Subject: Small gear pump for our power packs

Hello,

We build hydraulic power packs for tail lifts, hoists and machine clamps. We want a small fixed-displacement gear pump of our own for them, about 30,000 a year. It is a mid-priced product: cost matters, but a pump that leaks or fades when hot costs us more than we save.

The electric motor turns at 1,450 or 1,800 rpm depending on the mains, clockwise seen from the pump's shaft end, and gives 20 N m. At 1,450 rpm we need at least 4.5 L/min against 210 bar with hot oil. The relief valve is set at 210 bar, with spikes to 250. The pack has its own check valve.

The pump bolts to a bellhousing made to SAE AA: 50.8 mm register bore and two 3/8 in bolts at 82.55 mm centres. The flexible coupling has a 12 H7 bore with a 4 mm keyway, and the shaft must reach 28 mm beyond the mounting face. The coupling puts no side load on the shaft, but a jammed start can put 40 N m through it. Our hoses have G3/8 fittings, suction on one side and pressure on the opposite side.

Behind the mounting face there is room for 115 x 95 mm, 90 mm deep. Some packs are carried by hand, so please keep the dry pump under 1.3 kg.

The oil is mineral, 12 to 800 cSt, from -15 to 80 °C, filtered to 25 micrometres. The pump must not drip. Our fitters should be able to change its seals with hand tools. It travels and is stored before the hoses go on, so no dirt may get into it.

Processes and suppliers are your choice.

Regards

## Design

## How much oil per turn

The slow motor with hot oil sets the size. 4.5 L/min at 1,450 rpm is 3.1 cm³ a turn delivered. If thin oil at 210 bar lets a fifth slip back, the gears must sweep 3.9 cm³. The motor sets the upper limit: 20 N m with a tenth lost to friction leaves 18 N m, and at 250 bar that turns 2π x 18 / 25 = 4.5 cm³. I aim for 4.

The load cases are 250 bar inside the housing, the side force of that oil on the gears, and 40 N m through the shaft end.

## Twelve teeth on 21 mm centres

Few, tall teeth carry the most oil for their size. At a 25 degree pressure angle a gear needs 2 / sin² 25° = 11.2 teeth to escape undercut, so 12 is the fewest. At 20 degrees it would need 18. Module 1.75 gives 21 mm centres and 24.46 mm tips. With 17 mm width the pair sweeps 3.98 cm³, and the contact ratio is 1.3.

Module 1.5 would make the pump slimmer, but the gears would have to be 23 mm wide. The oil's side force would rise by 17%, and the metal between the bush seats would shrink from 7 to 4 mm. Module 1.75 stays.

Oil at 250 bar on one gear's projected area pushes with at most 25 x 17 x 24.46 = 10.4 kN. Two bushes of 12 x 12 mm share it at 36 MPa. I buy PTFE-lined wrapped bushes with an axial oil groove, which lies on the unloaded side.

## Keeping the gear sides tight

Fixed side walls are the cheap choice. With ±0.015 mm on the housing's length and ±0.005 mm on the gears' width, walls that may never bind can end up 0.02 mm from each side of the gears. At 12 cSt and 210 bar, the high-pressure half of one such gap could pass some 0.8 L/min if nothing else throttled it. There are four of them, and the pump can spare only 5.8 - 4.5 = 1.3 L/min. Heat makes it worse: from 20 to 80 °C, aluminium grows 0.012 mm more than steel over 17 mm.

So the bushes sit in two figure-8 blocks that float along the shafts, and outlet oil behind each block presses it onto the gears. The pressed area is 448 mm². By estimate this pushes 1.1 to 1.2 times as hard as the oil between the gears pushes back, and 1.04 times at the worst instant. That margin must be tested.

A rubber 3 behind each block separates outlet pressure from suction. A nylon strip on its low-pressure side keeps the rubber out of the gap. The rubber moulding also carries the loop that seals the housing joint.

Oil that creeps across the gear faces leaves through the bushes and cools them. Channels in the blocks' backs drain it to the inlet, so the shaft's lip seal sees only suction pressure. Two recesses in each block's gear face, 4.5 mm apart, let out oil trapped between meshing teeth.

## A through-bored body between two covers

A cup-shaped housing with one cover saves a joint. But the 2.7 mm seal groove would then lie at the bottom of a 45 mm deep chamber, out of reach of a stiff cutter. I take an open body between two covers, with all seal grooves on flat faces.

The body is 7075-T6. Its chamber is 45.5 mm tall with 13.75 mm end walls, so 250 bar puts 25 x 45.5 / 27.5 = 41 MPa in them on average. The edges of the ports see several times that at every lift, hence the strong alloy. An iron body of this shape would add about 0.55 kg and break the mass limit.

Four M8 x 70 screws clamp the stack. At 25 N m each pulls about 25 / (0.2 x 0.008) = 15.6 kN, or 62 kN together. If the whole area inside the seal loop saw 250 bar, it would lift a cover with 35 kN.

## Meeting the bellhousing and coupling

The front flange carries the 50.78 mm pilot and two open slots at 82.55 mm. The screw heads are sunk 1 mm below the mounting face. The pilot has the standard height of 6.35 mm. A 4 mm pilot would end short of the key, which starts 6 mm beyond the face, but it would miss SAE AA by 2.35 mm. So the key's end lies 0.35 mm inside the 22 mm seal bore, with 11 - 7.5 = 3.5 mm above it to draw it from its 2.5 mm deep seat.

The shaft is ground to 11.98 to 11.99 mm. A 4 x 4 x 20 key has 16 mm of straight side and stands 1.5 mm out of the shaft. At 40 N m it bears 6,670 / 24 = 278 MPa, high but below the 340 MPa at which even normalised C45 yields.

## Processes for 30,000 a year

- **Covers:** 6061-T6 forgings. At 16.5 and 18 mm thick, die castings would be porous inside. Forging asks for 3 degrees of draft and generous fillets. Joint faces, holes and grooves are milled. The flange's pilot, mounting face and seal bore are turned in one chucking, so they share an axis.
- **Body:** sawn from a solid extruded profile, then milled, with the chamber bored last. 7075 doesn't weld reliably in a hollow extrusion die.
- **Gears:** hobbed in 20MnCr5 in one piece with their journals, case-hardened and ground. The hob runs out over the journals.
- **Blocks:** die-cast A380, with gear face, outline and bush seats machined in one setting.
- **Seals, strips and port caps:** moulded in NBR, PA6 and LDPE. One cap fits both ports, and the port's thread bites into its four ribs.

Bushes, lip seal, retaining ring, dowels, screws, nuts and key are catalogue parts.

## Putting it together

Press two bushes into each block. Press the lip seal into the flange and snap in its ring. Press two dowels into each cover and lay the seal and strip in grease. The dowels sit 7 mm off the middle, so a cover goes on one way only.

Slide the rear block into the body and set both on the rear cover. Add the gears, paired by width within 0.005 mm, then the front block. Lower the flange over a sleeve that protects the lip from the keyseat. Tighten the screws crosswise; the shaft must still turn by hand. Run in and test, then fit key and caps.

During running-in the tips cut their own track on the inlet side. They have only 0.02 mm to the wall, and the oil pushes the gears that way.

## Check against the brief

- **Flow, 4.5 L/min at 1,450 rpm and 210 bar:** to be tested. It needs 78% of the swept 5.8 L/min; I expect about 90%.
- **Motor torque, 20 N m:** to be tested. The ideal torque at 250 bar is 15.8 N m, about 17.6 with friction.
- **250 bar:** clamping isn't shown yet; 62 against 35 kN leaves out friction scatter and cold, so the least pull at -15 °C must be worked out. The covers are estimated at up to 145 MPa near the screw seats, against a yield of 240; a pressure test must confirm this. The load returns at every lift and a fatigue crack could burst the pump, so no pump is released until several bodies and covers have also survived pulsing to 250 bar for several times a pack's lifetime of lifts, with thicker walls if need be.
- **40 N m at the shaft:** met for the key, 278 against 340 MPa. The shaft isn't proven: 40,000 / 301 = 133 MPa is nominal torsion where the keyseat weakens it, and the stress at the keyseat's notch has still to be calculated. The buyer must confirm that the coupling's hub takes 278 MPa too.
- **SAE AA:** met; a 50.78 mm pilot, 6.35 mm high, and slots at 82.55 mm.
- **Coupling and ports:** met; 28 mm of shaft, built for clockwise drive, G3/8 on opposite sides.
- **Room:** met; 102 x 82 mm and 79.5 mm deep, with nuts and screw ends inside, against 115 x 95 and 90 mm.
- **Mass:** met, 1.1 against 1.3 kg.
- **Oil and temperature:** NBR suits both; cold start, and wear in oil filtered to 25 micrometres, to be tested.
- **No drips:** to be tested. The loop is squeezed 19%. The bead on the floating block has 16%, about 11% at the worst tolerances, and 7% if all the float then lies at one end, which is little for a cold start, so the bead must be made taller or held closer than ±0.05 mm.
- **Seal change:** met; the key is drawn first, then four screws open the pump, though their nuts need a slim 13 mm socket. Circlip pliers free the lip seal, which is then levered out; the new one needs the sleeve.
- **Dirt:** met by the two caps.
- **Cost:** not costed; suppliers must quote for 30,000 a year before release.

Some points stay open. The nuts press on the aluminium with about 320 MPa, close to its limit, so 25 N m must not be exceeded. At 80 °C the aluminium outgrows the screws and adds about a quarter, which is too much: the nuts need hardened washers, on wider seats. Running backwards puts pressure on the lip seal and blows it out; the body still lacks an arrow, and the buyer must say what guards against a motor wired backwards. Worn gears or a scored body mean a new pump.

design.py (build123d, millimetres) builds the pieces and their assembly, and ends with product, the parts list, where each made piece names the folder of its shop programs. Its other words: bodies: what moves as one, the first standing still; joins: how the copies of a body hold; joints: a tree, each at 0 in the pose drawn; flexible: thin and springy; couples: gears, screws, belts and cables; order: each copy with the way it comes from, and how far; show: about six seconds of the product at work; part_of: the larger machine; yearly: how many are made in a year; spec: the ratings, loads, sizes and flows of such a product; tolerances: datums, sizes and fits that matter, by piece.

FILE: design.py
"""External gear pump: 4 cm3 a turn, 210 bar, clockwise, on a two-bolt flange."""
import math

from build123d import *


# Gears: 2 pi x width x (tip radius^2 - pitch radius^2 - base pitch^2 / 12) = 3.98 cm3 a turn
MODULE, TEETH, PRESSURE_ANGLE, BACKLASH = 1.75, 12, 25, 0.1
GEAR_W, ROOT_FILLET = 17, 0.6
CENTRES = MODULE * TEETH
CHAMBER_D = CENTRES + 2 * MODULE
TIP_D = CHAMBER_D - 0.04  # running in, the tips cut their own track on the inlet side
ROOT_D = CENTRES - 2.5 * MODULE
SHAFT_NOMINAL, SHAFT_OUT = 12, 28
SHAFT_D = SHAFT_NOMINAL - 0.01  # ground to 11.98 to 11.99, for a metric H7 hub
LEAD_ANGLE, SHAFT_LEAD = 30, 1.5  # lead-in for the seal's lip, ISO 6194
JOURNAL_L, JOURNAL_LEAD, JOURNAL_FILLET = 13.6, 0.6, 0.8
CENTRE_D, CENTRE_MOUTH, CENTRE_DEPTH = 2, 5, 5  # centre holes, 60 degrees
KEY_W, KEY_L, KEY_DEPTH, KEY_BACK, KEY_ANGLE = 4, 20, 2.5, 2, 150  # DIN 6885 A
KEYSEAT_W = KEY_W - 0.03  # P9

# Body
BODY_W, BODY_H, BODY_L, END_R, CORNER_R = 62, 73, 45, 48, 3
WAIST_W = 19
SCREW_PITCH, SCREW_L, SCREW_HOLE = 41, 70, 8.5  # M8 class 12.9 at 25 N m, locked by their preload
DOWEL_D, DOWEL_L, DOWEL_DEPTH = 4, 12, 6.5
DOWEL_X, DOWEL_Y = -7, 29  # off the middle, so that the covers go on one way only
DOWEL_PRESS_D, DOWEL_SLIP_D, DOWEL_DRILL, DOWEL_DRILL_DEPTH, DOWEL_MOUTH = 3.98, 4.03, 3.8, 7.5, 4.6  # tight in the covers, free in the body
PORT_D, PORT_PITCH, PORT_DRILL = 16.66, 1.337, 15  # G3/8, ISO 228; the tap drill runs on into the chamber
PORT_DEPTH = 12.5 + 2.5 * PORT_PITCH  # full thread to ISO 1179, and the tap's lead
CAP_RIM, CAP_RIM_T, CAP_BORE = 25, 2.5, 13
CAP_L, CAP_WALL, CAP_RIBS, CAP_RIB_W = 9, 1.2, 4, 0.9

# Bearing blocks: outlet oil on 448 mm2 of the back presses them on 1.1 to 1.2 times as hard as the gears' oil lifts them (1.04 at its peak)
FLOAT, BLOCK_D, BLOCK_WAIST_R = 0.12, CHAMBER_D - 0.03, 3.5
BLOCK_L = (BODY_L - GEAR_W - FLOAT) / 2
BUSH_D, BUSH_L, BUSH_BORE = 14, 12, 12.03  # ISO 3547 wrapped bush, ordered by the bore that it takes in its H7 seat
BUSH_SEAT, BUSH_LEAD, SHOULDER_D = 13, 0.3, 12.8
OIL_GROOVE_R, OIL_GROOVE_DEPTH = 2, 0.4
CHANNEL_W, RECESS_W, RECESS_DEPTH, RECESS_R = 2.4, 5, 1.5, 1.5
LAND = math.pi * MODULE * math.cos(math.radians(PRESSURE_ANGLE)) ** 2  # one base pitch, seen across the mesh
RIM_FEED, RIM_FEED_START, RIM_FEED_END = 0.8, -45, 140  # chamfer that takes outlet pressure round to the last two teeth

# Seal grooves, alike in both covers: a loop round the chamber and a 3 behind the block
GLAND_R, GLAND_W, GLAND_DEPTH = 14, 2.7, 1.5
ZONE_IN, ZONE_TURN, ZONE_END = 7.6, 10.7, 180
ZONE_OUT = ZONE_IN + GLAND_W
ZONE_SEAL_H, LOOP_W, BRIDGE_W, BEAD_W = 1.85, 1.7, 2.1, 1  # squeezed 19% on the body and 16% on the block
BACKUP_W, BACKUP_H, FOOT_H = 0.9, 0.7, 0.9

# Front flange: SAE AA pilot and bolt centres, with a metric shaft
# Both covers need thicker walls than can be die-cast sound, so they are forged in aluminium
DRAFT, DIE_FILLET, FLANGE_INSET = 3, 2.5, 0.5
FLANGE_T, EAR_T, LEDGE_DROP, PARTING = 18, 11.5, 1, 7.5
EAR_SPAN, DIAMOND_R, DIAMOND_ANGLE, EAR_R, SLOT_R = 102, 35, 26, 4.5, 3.5
BOLT_CENTRES, SLOT_W, SLOT_STOCK = 82.55, 10.8, 1
PILOT_D, PILOT_H, EDGE = 50.78, 6.35, 0.5
HEAD_BORE, HEAD_SEAT = 14, 9
SEAL_D, SEAL_T, SEAL_DEPTH, SEAL_LEAD = 22, 7, 10.5, 1.1  # DIN 3760 lip seal
RING_GROOVE_D, RING_GROOVE_W, RING_DOWN = 23, 1.1, 2.3  # DIN 472
SHAFT_HOLE = 12.5

# Rear cover, with a nook under each corner for a nut
COVER_T, LUG_T, COVER_INSET, NOOK_R, NOOK_PITCH, NOOK_DRAFT = 16.5, 7.5, 1, 13.5, 46, 5
BACK_INSET = 5
SEAT_R, SEAT_DEPTH, SEAT_FILLET = 12.6, 1, 2.29  # milled seats for the nuts

# Plus or minus, on the lengths that set the blocks' float, the gears' side gap and the seals' squeeze
BODY_L_TOL, BLOCK_L_TOL, GEAR_W_TOL, GLAND_TOL, ZONE_SEAL_TOL = 0.015, 0.005, 0.005, 0.02, 0.05

EAR_BACK = FLANGE_T - EAR_T
PILOT_TOP = FLANGE_T + PILOT_H
SHAFT_END = (BODY_L + GEAR_W) / 2 + FLANGE_T + SHAFT_OUT
KEY_Z = SHAFT_END - KEY_BACK - KEY_L / 2
MID_Y = -CENTRES / 2
BORES = [(0, CENTRES / 2), (0, -CENTRES / 2)]
SCREWS = [(i * SCREW_PITCH / 2, j * SCREW_PITCH / 2) for i, j in ((1, 1), (-1, 1), (-1, -1), (1, -1))]
NOOKS = [(x * NOOK_PITCH / SCREW_PITCH, y * NOOK_PITCH / SCREW_PITCH) for x, y in SCREWS]
DOWELS = [(DOWEL_X, DOWEL_Y), (DOWEL_X, -DOWEL_Y)]
DRAINS = [BORES[0], (-WAIST_W / 2, 0), BORES[1]]  # from the outer end of both bushes to the inlet
FEED = [(GLAND_W / 2, 0), (GLAND_R, 0)]  # from the outlet into both seal grooves
LEAD_SLOPE = math.tan(math.radians(LEAD_ANGLE))
ON_BASE = (Align.CENTER, Align.CENTER, Align.MIN)


def polar(r, degrees):
    return Vector(r, 0).rotate(Axis.Z, degrees)


def point(d):
    """Length of a 140 degree drill point."""
    return d / 2 * math.tan(math.radians(20))


def turned(profile):
    """A solid of revolution about Z from (radius, z) corners."""
    with BuildPart() as part:
        with BuildSketch(Plane.XZ):
            Polygon(*profile, align=None)
        revolve(axis=Axis.Z)
    return part.part


def drafted(sketch, start, end, angle):
    """The sketch carried from z = start to z = end, its walls leaning in by the angle."""
    with BuildPart() as part:
        extrude(sketch.moved(Pos(Z=start)), end - start, dir=(0, 0, 1))
        draft(part.faces().filter_by(Plane.XY, reverse=True), Plane((0, 0, start), z_dir=(0, 0, end - start)), angle)
    return part.part


def dowel_hole(d):
    """Countersunk and reamed from z = 0 down, over the drill's point."""
    r, drill, mouth = d / 2, DOWEL_DRILL / 2, DOWEL_MOUTH / 2
    return turned([(0, 0), (mouth, 0), (r, r - mouth), (r, -DOWEL_DEPTH), (drill, -DOWEL_DEPTH), (drill, -DOWEL_DRILL_DEPTH),
                   (0, -DOWEL_DRILL_DEPTH - point(DOWEL_DRILL))])


def outline(inset=0):
    """Two flats and two arched ends, shared by the body and both covers."""
    with BuildSketch() as sketch:
        Rectangle(BODY_W - 2 * inset, 2 * BODY_H)
        for way in (1, -1):
            with Locations((0, way * (BODY_H / 2 - END_R))):
                Circle(END_R - inset, mode=Mode.INTERSECT)
        fillet(sketch.vertices(), CORNER_R)
    return sketch.sketch


def chamber():
    with BuildSketch() as sketch:
        with Locations(BORES):
            Circle(CHAMBER_D / 2)
        Rectangle(WAIST_W, CENTRES)
    return sketch.sketch


def make_body():
    with BuildPart() as body:
        with BuildSketch():
            add(outline())
            add(chamber(), mode=Mode.SUBTRACT)
            with Locations(SCREWS):
                Circle(SCREW_HOLE / 2, mode=Mode.SUBTRACT)
        extrude(amount=BODY_L)
        with Locations(Pos(Z=BODY_L), Rot(X=180)), Locations(DOWELS):
            add(dowel_hole(DOWEL_SLIP_D), mode=Mode.SUBTRACT)
        with Locations(*(Plane((side * BODY_W / 2, 0, BODY_L / 2), z_dir=(side, 0, 0)) for side in (-1, 1))):
            CounterBoreHole(PORT_DRILL / 2, PORT_D / 2, PORT_DEPTH, BODY_W / 2)
    return body.part


def zone_line(r):
    """The 3 that runs at r round the outlet side of both bores and turns out to the loop at each end."""
    bore, turn = Vector(BORES[0]), ZONE_TURN - r
    dip = math.degrees(math.asin(CENTRES / 2 / ZONE_TURN))
    with BuildLine() as line:
        CenterArc(bore, r, -dip, dip + ZONE_END)
        knee = CenterArc(bore + polar(ZONE_TURN, ZONE_END), turn, ZONE_END + 180, -90)
        Line(knee @ 1, knee @ 1 + polar(GLAND_R - ZONE_TURN, ZONE_END))
        mirror(about=Plane.XZ)
        CenterArc(bore + polar(ZONE_TURN, -dip), turn, 180 - dip, 2 * dip)
    return line.wire()


def zone_band(inner, outer):
    lines = [zone_line(inner), zone_line(outer)]
    with BuildSketch() as band:
        with BuildLine():
            add(lines)
            for end in (0, 1):
                Line(*(sorted((line @ 0, line @ 1), key=lambda p: p.Y)[end] for line in lines))
        make_face()
    return band.sketch


def channel(points):
    with BuildSketch() as sketch:
        for ends in zip(points, points[1:]):
            SlotArc(Edge.make_line(*ends), CHANNEL_W)
    return sketch.sketch


def oval(r):
    return SlotCenterToCenter(CENTRES, 2 * r, rotation=90, mode=Mode.PRIVATE)


def seal_grooves():
    with BuildSketch() as sketch:
        add(oval(GLAND_R + GLAND_W / 2))
        add(oval(GLAND_R - GLAND_W / 2), mode=Mode.SUBTRACT)
        add([zone_band(ZONE_IN, ZONE_OUT), channel(FEED)])
    return sketch.sketch


def slots(width):
    with BuildSketch() as sketch:
        with GridLocations(EAR_SPAN, 0, 2, 1):
            SlotCenterToCenter(EAR_SPAN - BOLT_CENTRES, width)
    return sketch.sketch


def mounting_plate():
    """A diamond with two slotted ears, as it stands at the parting line."""
    tangent = polar(DIAMOND_R, 90 - DIAMOND_ANGLE)
    tip = Vector(EAR_SPAN / 2, tangent.Y - (EAR_SPAN / 2 - tangent.X) * math.tan(math.radians(DIAMOND_ANGLE)))
    with BuildSketch() as plate:
        with BuildLine():
            Polyline(tangent, tip, (tip.X, -tip.Y), (tangent.X, -tangent.Y))
            mirror(about=Plane.YZ)
            for way in (1, -1):
                ThreePointArc((tangent.X, way * tangent.Y), (0, way * DIAMOND_R), (-tangent.X, way * tangent.Y))
        make_face()
        fillet([v for v in plate.vertices() if abs(v.X) > BOLT_CENTRES / 2], EAR_R)
        add(slots(SLOT_W - 2 * SLOT_STOCK), mode=Mode.SUBTRACT)
        fillet([v for v in plate.vertices() if abs(v.X) > tip.X - 1 and abs(v.Y) < SLOT_W / 2], SLOT_R)
    return plate.sketch


def flange_blank(stock=0):
    """The flange's forged form, with stock on its joint face and mounting face; the dies leave a seam round its side."""
    with BuildPart() as blank:
        for end in (EAR_BACK, FLANGE_T + stock):
            add(drafted(mounting_plate(), PARTING, end, DRAFT))
        with Locations((0, MID_Y)):
            for end in (FLANGE_T - LEDGE_DROP, -stock):
                add(drafted(outline(FLANGE_INSET), PARTING, end, DRAFT))
        under = blank.faces().filter_by(Plane.XY).filter_by_position(Axis.Z, EAR_BACK - 0.1, EAR_BACK + 0.1)
        fillet([e for e in under.edges() if outline().face().is_inside((e.center().X, e.center().Y - MID_Y))], DIE_FILLET)
    return blank.part


def make_flange():
    with BuildPart() as flange:
        add(flange_blank())
        extrude(slots(SLOT_W), FLANGE_T, dir=(0, 0, 1), mode=Mode.SUBTRACT)
        with Locations((0, 0, FLANGE_T)):
            Cylinder(PILOT_D / 2, PILOT_H, align=ON_BASE)
        chamfer(flange.edges().group_by(Axis.Z)[-1], EDGE)
        with Locations((0, 0, PILOT_TOP)):
            CounterBoreHole(SHAFT_HOLE / 2, SEAL_D / 2, SEAL_DEPTH)
        with Locations((0, 0, PILOT_TOP - SEAL_LEAD)):
            Cone(SEAL_D / 2, SEAL_D / 2 + EDGE, SEAL_LEAD, align=ON_BASE, mode=Mode.SUBTRACT)
        with Locations((0, 0, PILOT_TOP - RING_DOWN - RING_GROOVE_W)):
            Cylinder(RING_GROOVE_D / 2, RING_GROOVE_W, align=ON_BASE, mode=Mode.SUBTRACT)
        with Locations((0, MID_Y, PILOT_TOP)), Locations(SCREWS):
            CounterBoreHole(SCREW_HOLE / 2, HEAD_BORE / 2, PILOT_TOP - HEAD_SEAT)
        with BuildSketch(Pos(Y=MID_Y)):
            add(seal_grooves())
        extrude(amount=GLAND_DEPTH, mode=Mode.SUBTRACT)
        with Locations(Location((0, MID_Y, 0), (180, 0, 0))), Locations(DOWELS):
            add(dowel_hole(DOWEL_PRESS_D), mode=Mode.SUBTRACT)
    return flange.part


def cover_blank():
    """The rear cover's forged form, below its joint face: a nook for each nut and a bevelled back."""
    with BuildPart() as nook:
        add(drafted(Face(Wire.make_circle(NOOK_R)), -COVER_T, -LUG_T - SEAT_DEPTH, NOOK_DRAFT))
        fillet(nook.edges().group_by(Axis.Z)[-1], DIE_FILLET)
    with BuildPart() as blank:
        add(drafted(outline(COVER_INSET), 0, -COVER_T, DRAFT))
        add(drafted(outline(BACK_INSET), -COVER_T, 0, -45), mode=Mode.INTERSECT)
        with Locations(NOOKS):
            add(nook.part, mode=Mode.SUBTRACT)
    return blank.part


def make_cover():
    with BuildPart() as seat:
        Cylinder(SEAT_R, COVER_T, align=(Align.CENTER, Align.CENTER, Align.MAX))
        fillet(seat.edges().group_by(Axis.Z)[-1], SEAT_FILLET)
    with BuildPart() as cover:
        add(cover_blank())
        with Locations((0, 0, -LUG_T)), Locations(NOOKS):
            add(seat.part, mode=Mode.SUBTRACT)
        extrude(seal_grooves(), GLAND_DEPTH, dir=(0, 0, -1), mode=Mode.SUBTRACT)
        with Locations(SCREWS):
            Hole(SCREW_HOLE / 2)
        with Locations(DOWELS):
            add(dowel_hole(DOWEL_PRESS_D), mode=Mode.SUBTRACT)
    return cover.part


def teeth():
    """Involute teeth, the first one along +x."""
    alpha = math.radians(PRESSURE_ANGLE)
    base = CENTRES / 2 * math.cos(alpha)
    half = (math.pi * MODULE - BACKLASH) / 2 / CENTRES + math.tan(alpha) - alpha
    unroll = math.sqrt((TIP_D / 2 / base) ** 2 - 1)
    flank = [(base * math.hypot(1, t), math.degrees(half - t + math.atan(t))) for t in (unroll * k / 8 for k in range(9))]
    with BuildSketch() as tooth:
        with BuildLine():
            for way in (1, -1):
                side = Spline(*(polar(r, way * a) for r, a in flank))
                Line((0, 0), side @ 0)
            ThreePointArc(side @ 1, (TIP_D / 2, 0), polar(*flank[-1]))
        make_face()
    with BuildSketch() as sketch:
        Circle(ROOT_D / 2)
        with PolarLocations(0, TEETH):
            add(tooth.sketch)
        fillet([v for v in sketch.vertices() if Vector(v).length < ROOT_D / 2 + 0.01], ROOT_FILLET)
    return sketch.sketch


def journal(length, lead):
    """From the gear's side: ground fillet, journal, lead-in and centre hole."""
    r = SHAFT_D / 2
    cone = (CENTRE_MOUTH - CENTRE_D) / 2 / math.tan(math.radians(30))
    with BuildPart() as part:
        with BuildSketch(Plane.XZ):
            with BuildLine():
                Polyline((r, JOURNAL_FILLET), (r, length - lead), (r - lead * LEAD_SLOPE, length), (CENTRE_MOUTH / 2, length), (CENTRE_D / 2, length - cone),
                         (CENTRE_D / 2, length - CENTRE_DEPTH), (0, length - CENTRE_DEPTH - point(CENTRE_D)), (0, 0), (r + JOURNAL_FILLET, 0))
                RadiusArc((r + JOURNAL_FILLET, 0), (r, JOURNAL_FILLET), JOURNAL_FILLET)
            make_face()
        revolve(axis=Axis.Z)
    return part.part


def gear(top, lead):
    """A gear from z = 0 to GEAR_W, in one piece with its journals; the upper one ends at top."""
    with BuildPart() as part:
        extrude(teeth(), GEAR_W, dir=(0, 0, 1))
        with Locations((0, 0, GEAR_W)):
            add(journal(top - GEAR_W, lead))
        add(journal(JOURNAL_L, JOURNAL_LEAD), rotation=(180, 0, 0))
    return part.part


def make_drive_gear():
    with BuildPart() as drive:
        add(gear(SHAFT_END, SHAFT_LEAD))
        with BuildSketch(Plane.YZ.offset(SHAFT_NOMINAL / 2 - KEY_DEPTH)):
            with Locations((0, KEY_Z)):
                SlotOverall(KEY_L, KEYSEAT_W, rotation=90)
        extrude(amount=KEY_W, mode=Mode.SUBTRACT)
    return drive.part


def make_idler_gear():
    return gear(GEAR_W + JOURNAL_L, JOURNAL_LEAD)


def block_outline(grow=0):
    """A figure 8; its waist leaves an oil channel along each side of the chamber."""
    with BuildSketch() as sketch:
        with Locations(BORES):
            Circle(BLOCK_D / 2)
        fillet([v for v in sketch.vertices() if abs(v.Y) < 0.01], BLOCK_WAIST_R)
        if grow:
            offset(amount=grow)
    return sketch.sketch


def rim_feeds():
    """A vee along the rim of both lobes, from the outlet's recess to a round end."""
    r = BLOCK_D / 2
    with BuildPart() as vee:
        with BuildSketch(Plane.XZ.rotated((0, 0, RIM_FEED_START))):
            Polygon((r - RIM_FEED, 0), (r + RIM_FEED, 0), (r + RIM_FEED, 2 * RIM_FEED), align=None)
        revolve(axis=Axis.Z, revolution_arc=RIM_FEED_END - RIM_FEED_START)
        with Locations(Location(polar(r + RIM_FEED, RIM_FEED_END), RIM_FEED_END + 180)):
            Cone(2 * RIM_FEED, 0, 2 * RIM_FEED, align=ON_BASE)
    with BuildPart() as feeds:
        with Locations(BORES[0]):
            add(vee.part)
        mirror(about=Plane.XZ)
    return feeds.part


def make_block():
    """Gear face on z = 0, back on top, outlet toward +x. Oil that leaks over the gear face can only leave through the bushes."""
    with BuildPart() as block:
        extrude(block_outline(), BLOCK_L, dir=(0, 0, 1))
        with Locations(Rot(X=180)), Locations(BORES):
            CounterSinkHole(BUSH_D / 2, BUSH_D / 2 + BUSH_LEAD * LEAD_SLOPE, BUSH_SEAT, 2 * LEAD_ANGLE)
            Hole(SHOULDER_D / 2)
        with BuildSketch(Plane.XY.offset(BUSH_SEAT)):
            add(channel(DRAINS))
        extrude(amount=BLOCK_L - BUSH_SEAT, mode=Mode.SUBTRACT)
        with BuildSketch():
            with GridLocations(LAND + BLOCK_D, 0, 2, 1):  # recesses that let trapped oil out of the mesh
                RectangleRounded(BLOCK_D, RECESS_W, RECESS_R)
        extrude(amount=RECESS_DEPTH, mode=Mode.SUBTRACT)
        add(rim_feeds(), mode=Mode.SUBTRACT)
    return block.part


def backup_outline():
    """Along the groove's low-pressure wall, and on over the block's rim as far as the loop."""
    with BuildSketch() as sketch:
        add(zone_band(ZONE_IN, ZONE_IN + BACKUP_W))
        add(oval(GLAND_R + GLAND_W / 2 - BRIDGE_W), mode=Mode.INTERSECT)
    return sketch.sketch


def make_backup():
    with BuildPart() as strip:
        extrude(backup_outline(), BACKUP_H, dir=(0, 0, 1))
    return strip.part


def make_zone_seal():
    """The 3 and the body's loop in one moulding. The 3 is a narrow bead with a foot under the backup strip; the loop lies on its groove's outer wall."""
    wall = GLAND_R + GLAND_W / 2
    with BuildPart() as seal:
        with BuildSketch():
            add(oval(wall))
            add(oval(wall - LOOP_W), mode=Mode.SUBTRACT)
            add(zone_band(ZONE_IN, ZONE_IN + BACKUP_W + BEAD_W))
            with Locations((BRIDGE_W / 2 - wall, 0)):  # fills the groove on the inlet side, so that oil can't drive the ends of the 3 along it
                Rectangle(BRIDGE_W, CENTRES - 2 * (ZONE_TURN - ZONE_IN - BACKUP_W))
        extrude(amount=ZONE_SEAL_H)
        with BuildSketch(Plane.XY.offset(FOOT_H)):
            add(backup_outline())
        extrude(amount=ZONE_SEAL_H, mode=Mode.SUBTRACT)
    return seal.part


def make_cap():
    """A hollow push-in plug below z = 0, under a plain rim; the port's thread bites into its ribs."""
    r, bore, rim, taper = PORT_DRILL / 2, CAP_BORE / 2, CAP_RIM / 2, 0.3
    with BuildPart() as rib:
        with BuildSketch(Plane.XZ):
            Polygon((r - 2 * taper, CAP_WALL), (r - 2 * taper, -CAP_L), (PORT_D / 2, -CAP_L / 2), (PORT_D / 2 + 0.06, CAP_WALL), align=None)
        extrude(amount=CAP_RIB_W / 2, both=True)
    with BuildPart() as cap:
        with BuildSketch(Plane.XZ) as section:
            Polygon((0, -CAP_L), (r - taper, -CAP_L), (r, CAP_WALL), (rim - CAP_WALL, CAP_WALL), (rim - CAP_WALL + taper, 0), (rim, 0), (rim, CAP_RIM_T),
                    (bore, CAP_RIM_T), (bore - taper, CAP_WALL - CAP_L), (0, CAP_WALL - CAP_L), align=None)
            fillet([v for v in section.vertices() if v.X > 0 and (v.Y > CAP_WALL + 0.1 or v.X < bore)], 0.7)
        revolve(axis=Axis.Z)
        with PolarLocations(0, CAP_RIBS):
            add(rib.part)
    return cap.part


def make_bush():
    """Its oil groove lies toward the outlet, +x, where the journal doesn't bear."""
    bore, r = BUSH_BORE / 2, BUSH_D / 2 + 0.02
    with BuildPart() as bush:
        add(turned([(bore, 0), (r - 0.2, 0), (r, 0.6), (r, BUSH_L - 0.6), (r - 0.2, BUSH_L), (bore, BUSH_L)]))
        with Locations((bore + OIL_GROOVE_DEPTH - OIL_GROOVE_R, 0)):
            Hole(OIL_GROOVE_R)
    return bush.part


def make_lip_seal():
    """Open side and lip face the oil, below."""
    r, lip = SEAL_D / 2 + 0.1, SHAFT_D / 2 - 0.15
    return turned([(r - 1.3, 0), (r - 0.4, 0), (r, 1), (r, SEAL_T), (lip + 0.6, SEAL_T), (lip + 0.8, 4), (lip, 2), (lip + 0.9, 1), (lip + 2.3, 1),
                   (lip + 2.3, SEAL_T - 1.5), (r - 1.3, SEAL_T - 1.5)])


def make_ring():
    r = RING_GROOVE_D / 2
    with BuildPart() as ring:
        with BuildSketch():
            Circle(r)
            with Locations((0.5, 0)):
                Circle(r - 2, mode=Mode.SUBTRACT)
            with Locations(polar(r - 2.3, 18), polar(r - 2.3, -18)):
                Circle(1.9)
                Circle(1, mode=Mode.SUBTRACT)
            with Locations((r, 0)):
                Rectangle(6, 3.5, mode=Mode.SUBTRACT)
        extrude(amount=1)
    return ring.part


def make_key():
    with BuildPart() as key:
        with BuildSketch(Plane.YZ):
            SlotOverall(KEY_L, KEY_W, rotation=90)
        extrude(amount=KEY_W)
    return key.part


def make_screw():
    with BuildPart() as screw:
        add(turned([(0, -SCREW_L), (3.4, -SCREW_L), (4, 0.6 - SCREW_L), (4, 0), (6.5, 0), (6.5, 7.2), (5.8, 8), (0, 8)]))
        with BuildSketch(Plane.XY.offset(8)):
            RegularPolygon(3, 6, major_radius=False)
        extrude(amount=-4.4, mode=Mode.SUBTRACT)
    return screw.part


def make_nut():
    with BuildPart() as nut:
        with BuildSketch():
            RegularPolygon(6.5, 6, major_radius=False)
        extrude(amount=6.8)
        add(turned([(4, 0), (6.5, 0), (7.6, 0.8), (7.6, 6), (6.5, 6.8), (4, 6.8)]), mode=Mode.INTERSECT)
    return nut.part


def make_dowel():
    r = DOWEL_D / 2
    return turned([(0, 0), (r - 0.5, 0), (r, 0.5), (r, DOWEL_L - 0.5), (r - 0.5, DOWEL_L), (0, DOWEL_L)])


FRONT_Z = COVER_T + BODY_L
PORT_Z = COVER_T + BODY_L / 2
GEAR_Z = PORT_Z - GEAR_W / 2

if __name__ == "__main__":
    block, bush, backup, zone_seal = make_block(), make_bush(), make_backup(), make_zone_seal()
    screw, nut, dowel, cap = make_screw(), make_nut(), make_dowel(), make_cap()
    halves = [Location((0, MID_Y, PORT_Z), (turn, 0, 0)) for turn in (180, 0)]  # rear, front
    blocks = [half * Pos(Z=GEAR_W / 2 + FLOAT / 4) for half in halves]
    joint_faces = [half * Location((0, 0, BODY_L / 2), (180, 0, 0)) for half in halves]
    shaft = Location((0, 0, GEAR_Z), (0, 0, KEY_ANGLE))
    assembly = Compound(children=[
        Location((0, MID_Y, COVER_T)) * make_cover(),  # Rear cover-1
        Location((0, MID_Y, COVER_T)) * make_body(),  # Body-1
        Location((0, 0, FRONT_Z)) * make_flange(),  # Front flange-1
        shaft * make_drive_gear(),  # Drive gear-1
        Location((0, -CENTRES, GEAR_Z), (0, 0, 180 / TEETH - KEY_ANGLE)) * make_idler_gear(),  # Idler gear-1
        shaft * Pos(SHAFT_NOMINAL / 2 - KEY_DEPTH, 0, KEY_Z) * make_key(),  # Key-1
        *[at * block for at in blocks],  # Bearing block
        *[at * Pos(x, y, BUSH_SEAT - BUSH_L) * bush for at in blocks for x, y in BORES],  # Bush
        *[face * Pos(Z=-BACKUP_H) * backup for face in joint_faces],  # Backup strip
        *[face * Pos(Z=-GLAND_DEPTH) * zone_seal for face in joint_faces],  # Zone seal
        *[Pos(x, y + MID_Y, z - DOWEL_L / 2) * dowel for z in (COVER_T, FRONT_Z) for x, y in DOWELS],  # Dowel
        Location((0, 0, FRONT_Z + PILOT_TOP - SEAL_DEPTH)) * make_lip_seal(),  # Shaft seal-1
        Location((0, 0, FRONT_Z + PILOT_TOP - RING_DOWN - 1.05), (0, 0, -30)) * make_ring(),  # Retaining ring-1
        *[Pos(x, y + MID_Y, FRONT_Z + HEAD_SEAT) * screw for x, y in SCREWS],  # Screw
        *[Location((x, y + MID_Y, COVER_T - LUG_T), (180, 0, 0)) * nut for x, y in SCREWS],  # Nut
        Location((-BODY_W / 2, MID_Y, PORT_Z), (0, -90, 0)) * cap,  # Inlet cap-1
        Location((BODY_W / 2, MID_Y, PORT_Z), (0, 90, 0)) * cap,  # Outlet cap-1
    ])

UP, DOWN = [0, 0, 1], [0, 0, -1]


def copies(name, *numbers):
    return [f"{name}-{n}" for n in numbers]


def port_thread(side):
    return {"male": False, "d": PORT_D, "pitch": PORT_PITCH, "from": [side * BODY_W / 2, 0, BODY_L / 2], "to": [side * (BODY_W / 2 - PORT_DEPTH), 0, BODY_L / 2]}


def cap_joint(name, side):
    return {"name": name, "type": "slide", "on": "housing", "moves": name, "at": [side * BODY_W / 2, MID_Y, PORT_Z], "axis": [side, 0, 0],
            "range": [0, 2 * CAP_L], "loose": True}


def block_group(name, n, gear_side):
    return {"group": name, "steps": [
        {"put": [f"Bearing block-{n}"]},
        {"put": copies("Bush", 2 * n - 1, 2 * n), "from": gear_side, "travel": 20}]}


def cover_steps(n, joint_side):
    """Laid in with the joint face up; grease keeps seal and strip in their groove."""
    return [{"put": copies("Dowel", 2 * n - 1, 2 * n), "from": joint_side, "travel": 15},
            {"put": [f"Zone seal-{n}"], "from": joint_side, "travel": 10},
            {"put": [f"Backup strip-{n}"], "from": joint_side, "travel": 10}]


GEAR_TOLERANCES = {
    "datums": [[CENTRES / 2, 0, 0], [0, SHAFT_D / 2, -JOURNAL_L / 2]],
    "features": [{"at": [CENTRES / 2, 0, GEAR_W], "place": GEAR_W_TOL},
                 {"at": [TIP_D / 2, 0, GEAR_W / 2], "size": "h6"},
                 *[{"at": [0, SHAFT_D / 2, z], "size": [-0.01, 0]} for z in (-JOURNAL_L / 2, GEAR_W + JOURNAL_L / 2)]]}

product = {
    "name": "Hydraulic gear pump",
    "yearly": 30000,
    "part_of": "hydraulic power pack",
    "pieces": {
        "Rear cover": {"folder": "rear_cover", "material": "aluminium 6061-T6", "finish": "#74767c matt aluminium"},
        "Body": {"folder": "body", "material": "aluminium 7075-T6", "finish": "aluminium", "threads": [port_thread(-1), port_thread(1)]},
        "Front flange": {"folder": "front_flange", "material": "aluminium 6061-T6", "finish": "#b0b0b6 matt aluminium"},
        "Drive gear": {"folder": "drive_gear", "material": "case-hardening steel 20MnCr5", "finish": "steel"},
        "Idler gear": {"folder": "idler_gear", "material": "case-hardening steel 20MnCr5", "finish": "steel"},
        "Bearing block": {"folder": "bearing_block", "material": "aluminium A380", "finish": "aluminium"},
        "Backup strip": {"folder": "backup_strip", "material": "PA6", "finish": "white plastic"},
        "Zone seal": {"folder": "zone_seal", "material": "rubber NBR", "finish": "black rubber"},
        "Inlet cap": {"folder": "port_cap", "material": "LDPE", "finish": "#d0202c plastic"},
        "Outlet cap": {"folder": "port_cap", "material": "LDPE", "finish": "#d0202c plastic"},
        "Key": {"bought": "parallel key DIN 6885 A 4x4x20", "material": "steel C45", "finish": "dark steel", "grams": 2.4},
        "Bush": {"bought": "PTFE-lined wrapped plain bush ISO 3547 12x14x12 with axial oil groove, fitted bore 12.01 to 12.04", "material": "bronze", "finish": "bronze", "grams": 3.6},  # steel back, bronze layer, PTFE face
        "Shaft seal": {"bought": "rotary shaft lip seal DIN 3760 A 12x22x7 NBR", "material": "rubber NBR", "finish": "black rubber", "grams": 3},  # has a steel case and garter spring
        "Retaining ring": {"bought": "internal circlip DIN 472 22x1", "material": "spring steel", "finish": "blackened steel", "grams": 1.1, "flexible": True},
        "Dowel": {"bought": "ISO2338 4x12"},
        "Screw": {"bought": "ISO4762 M8x70", "finish": "blackened steel"},
        "Nut": {"bought": "ISO4032 M8", "finish": "blackened steel"},
    },
    "bodies": {"housing": ["Body-1"], "drive": ["Drive gear-1", "Key-1"], "idler": ["Idler gear-1"], "inlet cap": ["Inlet cap-1"], "outlet cap": ["Outlet cap-1"]},
    "joins": [
        ["Key-1", "Drive gear-1", "press"],
        ["Shaft seal-1", "Front flange-1", "press"],
        ["Retaining ring-1", "Front flange-1", "snap"],
        *[[f"Bush-{n}", f"Bearing block-{(n + 1) // 2}", "press"] for n in (1, 2, 3, 4)],
        *[[f"Dowel-{n}", "Rear cover-1" if n < 3 else "Front flange-1", "press"] for n in (1, 2, 3, 4)],
    ],
    "joints": [
        {"name": "shaft", "type": "hinge", "on": "housing", "moves": "drive", "at": [0, 0, PORT_Z], "axis": DOWN},
        {"name": "idler", "type": "hinge", "on": "housing", "moves": "idler", "at": [0, -CENTRES, PORT_Z], "axis": DOWN},
        cap_joint("inlet cap", -1),
        cap_joint("outlet cap", 1),
    ],
    "couples": [{"follows": "idler", "drive": "shaft", "ratio": -1, "between": ["Idler gear-1", "Drive gear-1"]}],
    "order": [
        block_group("rear block", 1, UP),
        block_group("front block", 2, DOWN),
        {"group": "body", "steps": [
            {"put": ["Body-1"]},
            {"put": ["@rear block"], "from": DOWN, "travel": 20}]},  # each block goes in by its chamfered face
        {"group": "flange", "steps": [
            {"put": ["Front flange-1"]},
            {"put": ["Shaft seal-1"], "from": UP, "travel": 20},
            {"put": ["Retaining ring-1"], "from": UP, "travel": 10},
            *cover_steps(2, DOWN)]},
        {"put": ["Rear cover-1"]},
        *cover_steps(1, UP),
        {"put": ["@body"], "from": UP, "travel": 20},
        {"put": ["Drive gear-1"], "from": UP, "travel": 100},
        {"put": ["Idler gear-1"], "from": UP, "travel": 100},  # paired with the drive gear by width, within 0.005
        {"put": ["@front block"], "from": UP, "travel": 130},
        {"put": ["@flange"], "from": UP, "travel": 160},  # over a fitting sleeve on the keyseat
        {"put": copies("Screw", 1, 2, 3, 4), "from": UP, "travel": 200},
        {"put": copies("Nut", 1, 2, 3, 4), "from": DOWN, "travel": 15},
        {"put": ["Key-1"], "from": list(polar(1, KEY_ANGLE)), "travel": 3},  # its end goes down inside the mouth of the seal bore
        {"put": ["Inlet cap-1"], "from": [-1, 0, 0], "travel": 15},
        {"put": ["Outlet cap-1"], "from": [1, 0, 0], "travel": 15},
    ],
    "show": [
        {"move": {"inlet cap": 2 * CAP_L, "outlet cap": 2 * CAP_L}, "seconds": 1.5},
        {"move": {"shaft": 1440}, "seconds": 4, "steady": True},
    ],
    "tolerances": {
        "Body": {"datums": [[0, DOWEL_Y, BODY_L], [*BORES[0], BODY_L / 4], [*DOWELS[1], BODY_L - DOWEL_DEPTH / 2]],
                 "features": [{"at": [0, DOWEL_Y, 0], "place": BODY_L_TOL},
                              *[{"at": [x, y, BODY_L / 4], "size": "H7", "position": 0.02} for x, y in BORES]]},
        "Bearing block": {"datums": [[0, 0, BLOCK_L], *[[BUSH_D / 2, y, BLOCK_L / 2] for _, y in BORES]],
                          "features": [{"at": [0, 0, 0], "place": BLOCK_L_TOL},  # lapped to length
                                       *[{"at": [-BLOCK_D / 2, y, BLOCK_L / 2], "size": "h7", "position": 0.025} for _, y in BORES]]},
        "Drive gear": GEAR_TOLERANCES,
        "Idler gear": GEAR_TOLERANCES,
        "Front flange": {"features": [{"at": [-GLAND_R, MID_Y, GLAND_DEPTH], "place": GLAND_TOL},
                                      {"at": [0, PILOT_D / 2, FLANGE_T + PILOT_H / 2], "size": [-0.03, 0.02]}]},  # SAE AA pilot
        "Rear cover": {"features": [{"at": [-GLAND_R, 0, -GLAND_DEPTH], "place": GLAND_TOL}]},
        "Zone seal": {"datums": [[-GLAND_R, 0, 0]], "features": [{"at": [-GLAND_R, 0, ZONE_SEAL_H], "place": ZONE_SEAL_TOL}]},
    },
    "spec": {
        "size": [EAR_SPAN, None, FRONT_Z + FLANGE_T + SHAFT_OUT],
        "grams": 1100,
        "mates": [["Front flange-1", "SAE AA pump"], ["Drive gear-1", "keyed shaft 12"],
                  ["Body-1", "G3/8 port", [-BODY_W / 2, MID_Y, PORT_Z], [-1, 0, 0]], ["Body-1", "G3/8 port", [BODY_W / 2, MID_Y, PORT_Z], [1, 0, 0]]],
        "loads": [{"joint": "shaft", "newton_metres": 40}, {"in": "Body-1", "bar": 250}],
        # The way from port to port is never open: the turning gears carry the oil across in closed tooth gaps
        "flows": [{"of": "mineral oil", "bar": 250, "in": [CAP_L + 2 - BODY_W / 2, MID_Y, PORT_Z], "out": [BODY_W / 2 - CAP_L - 2, MID_Y, PORT_Z]}],
    },
}
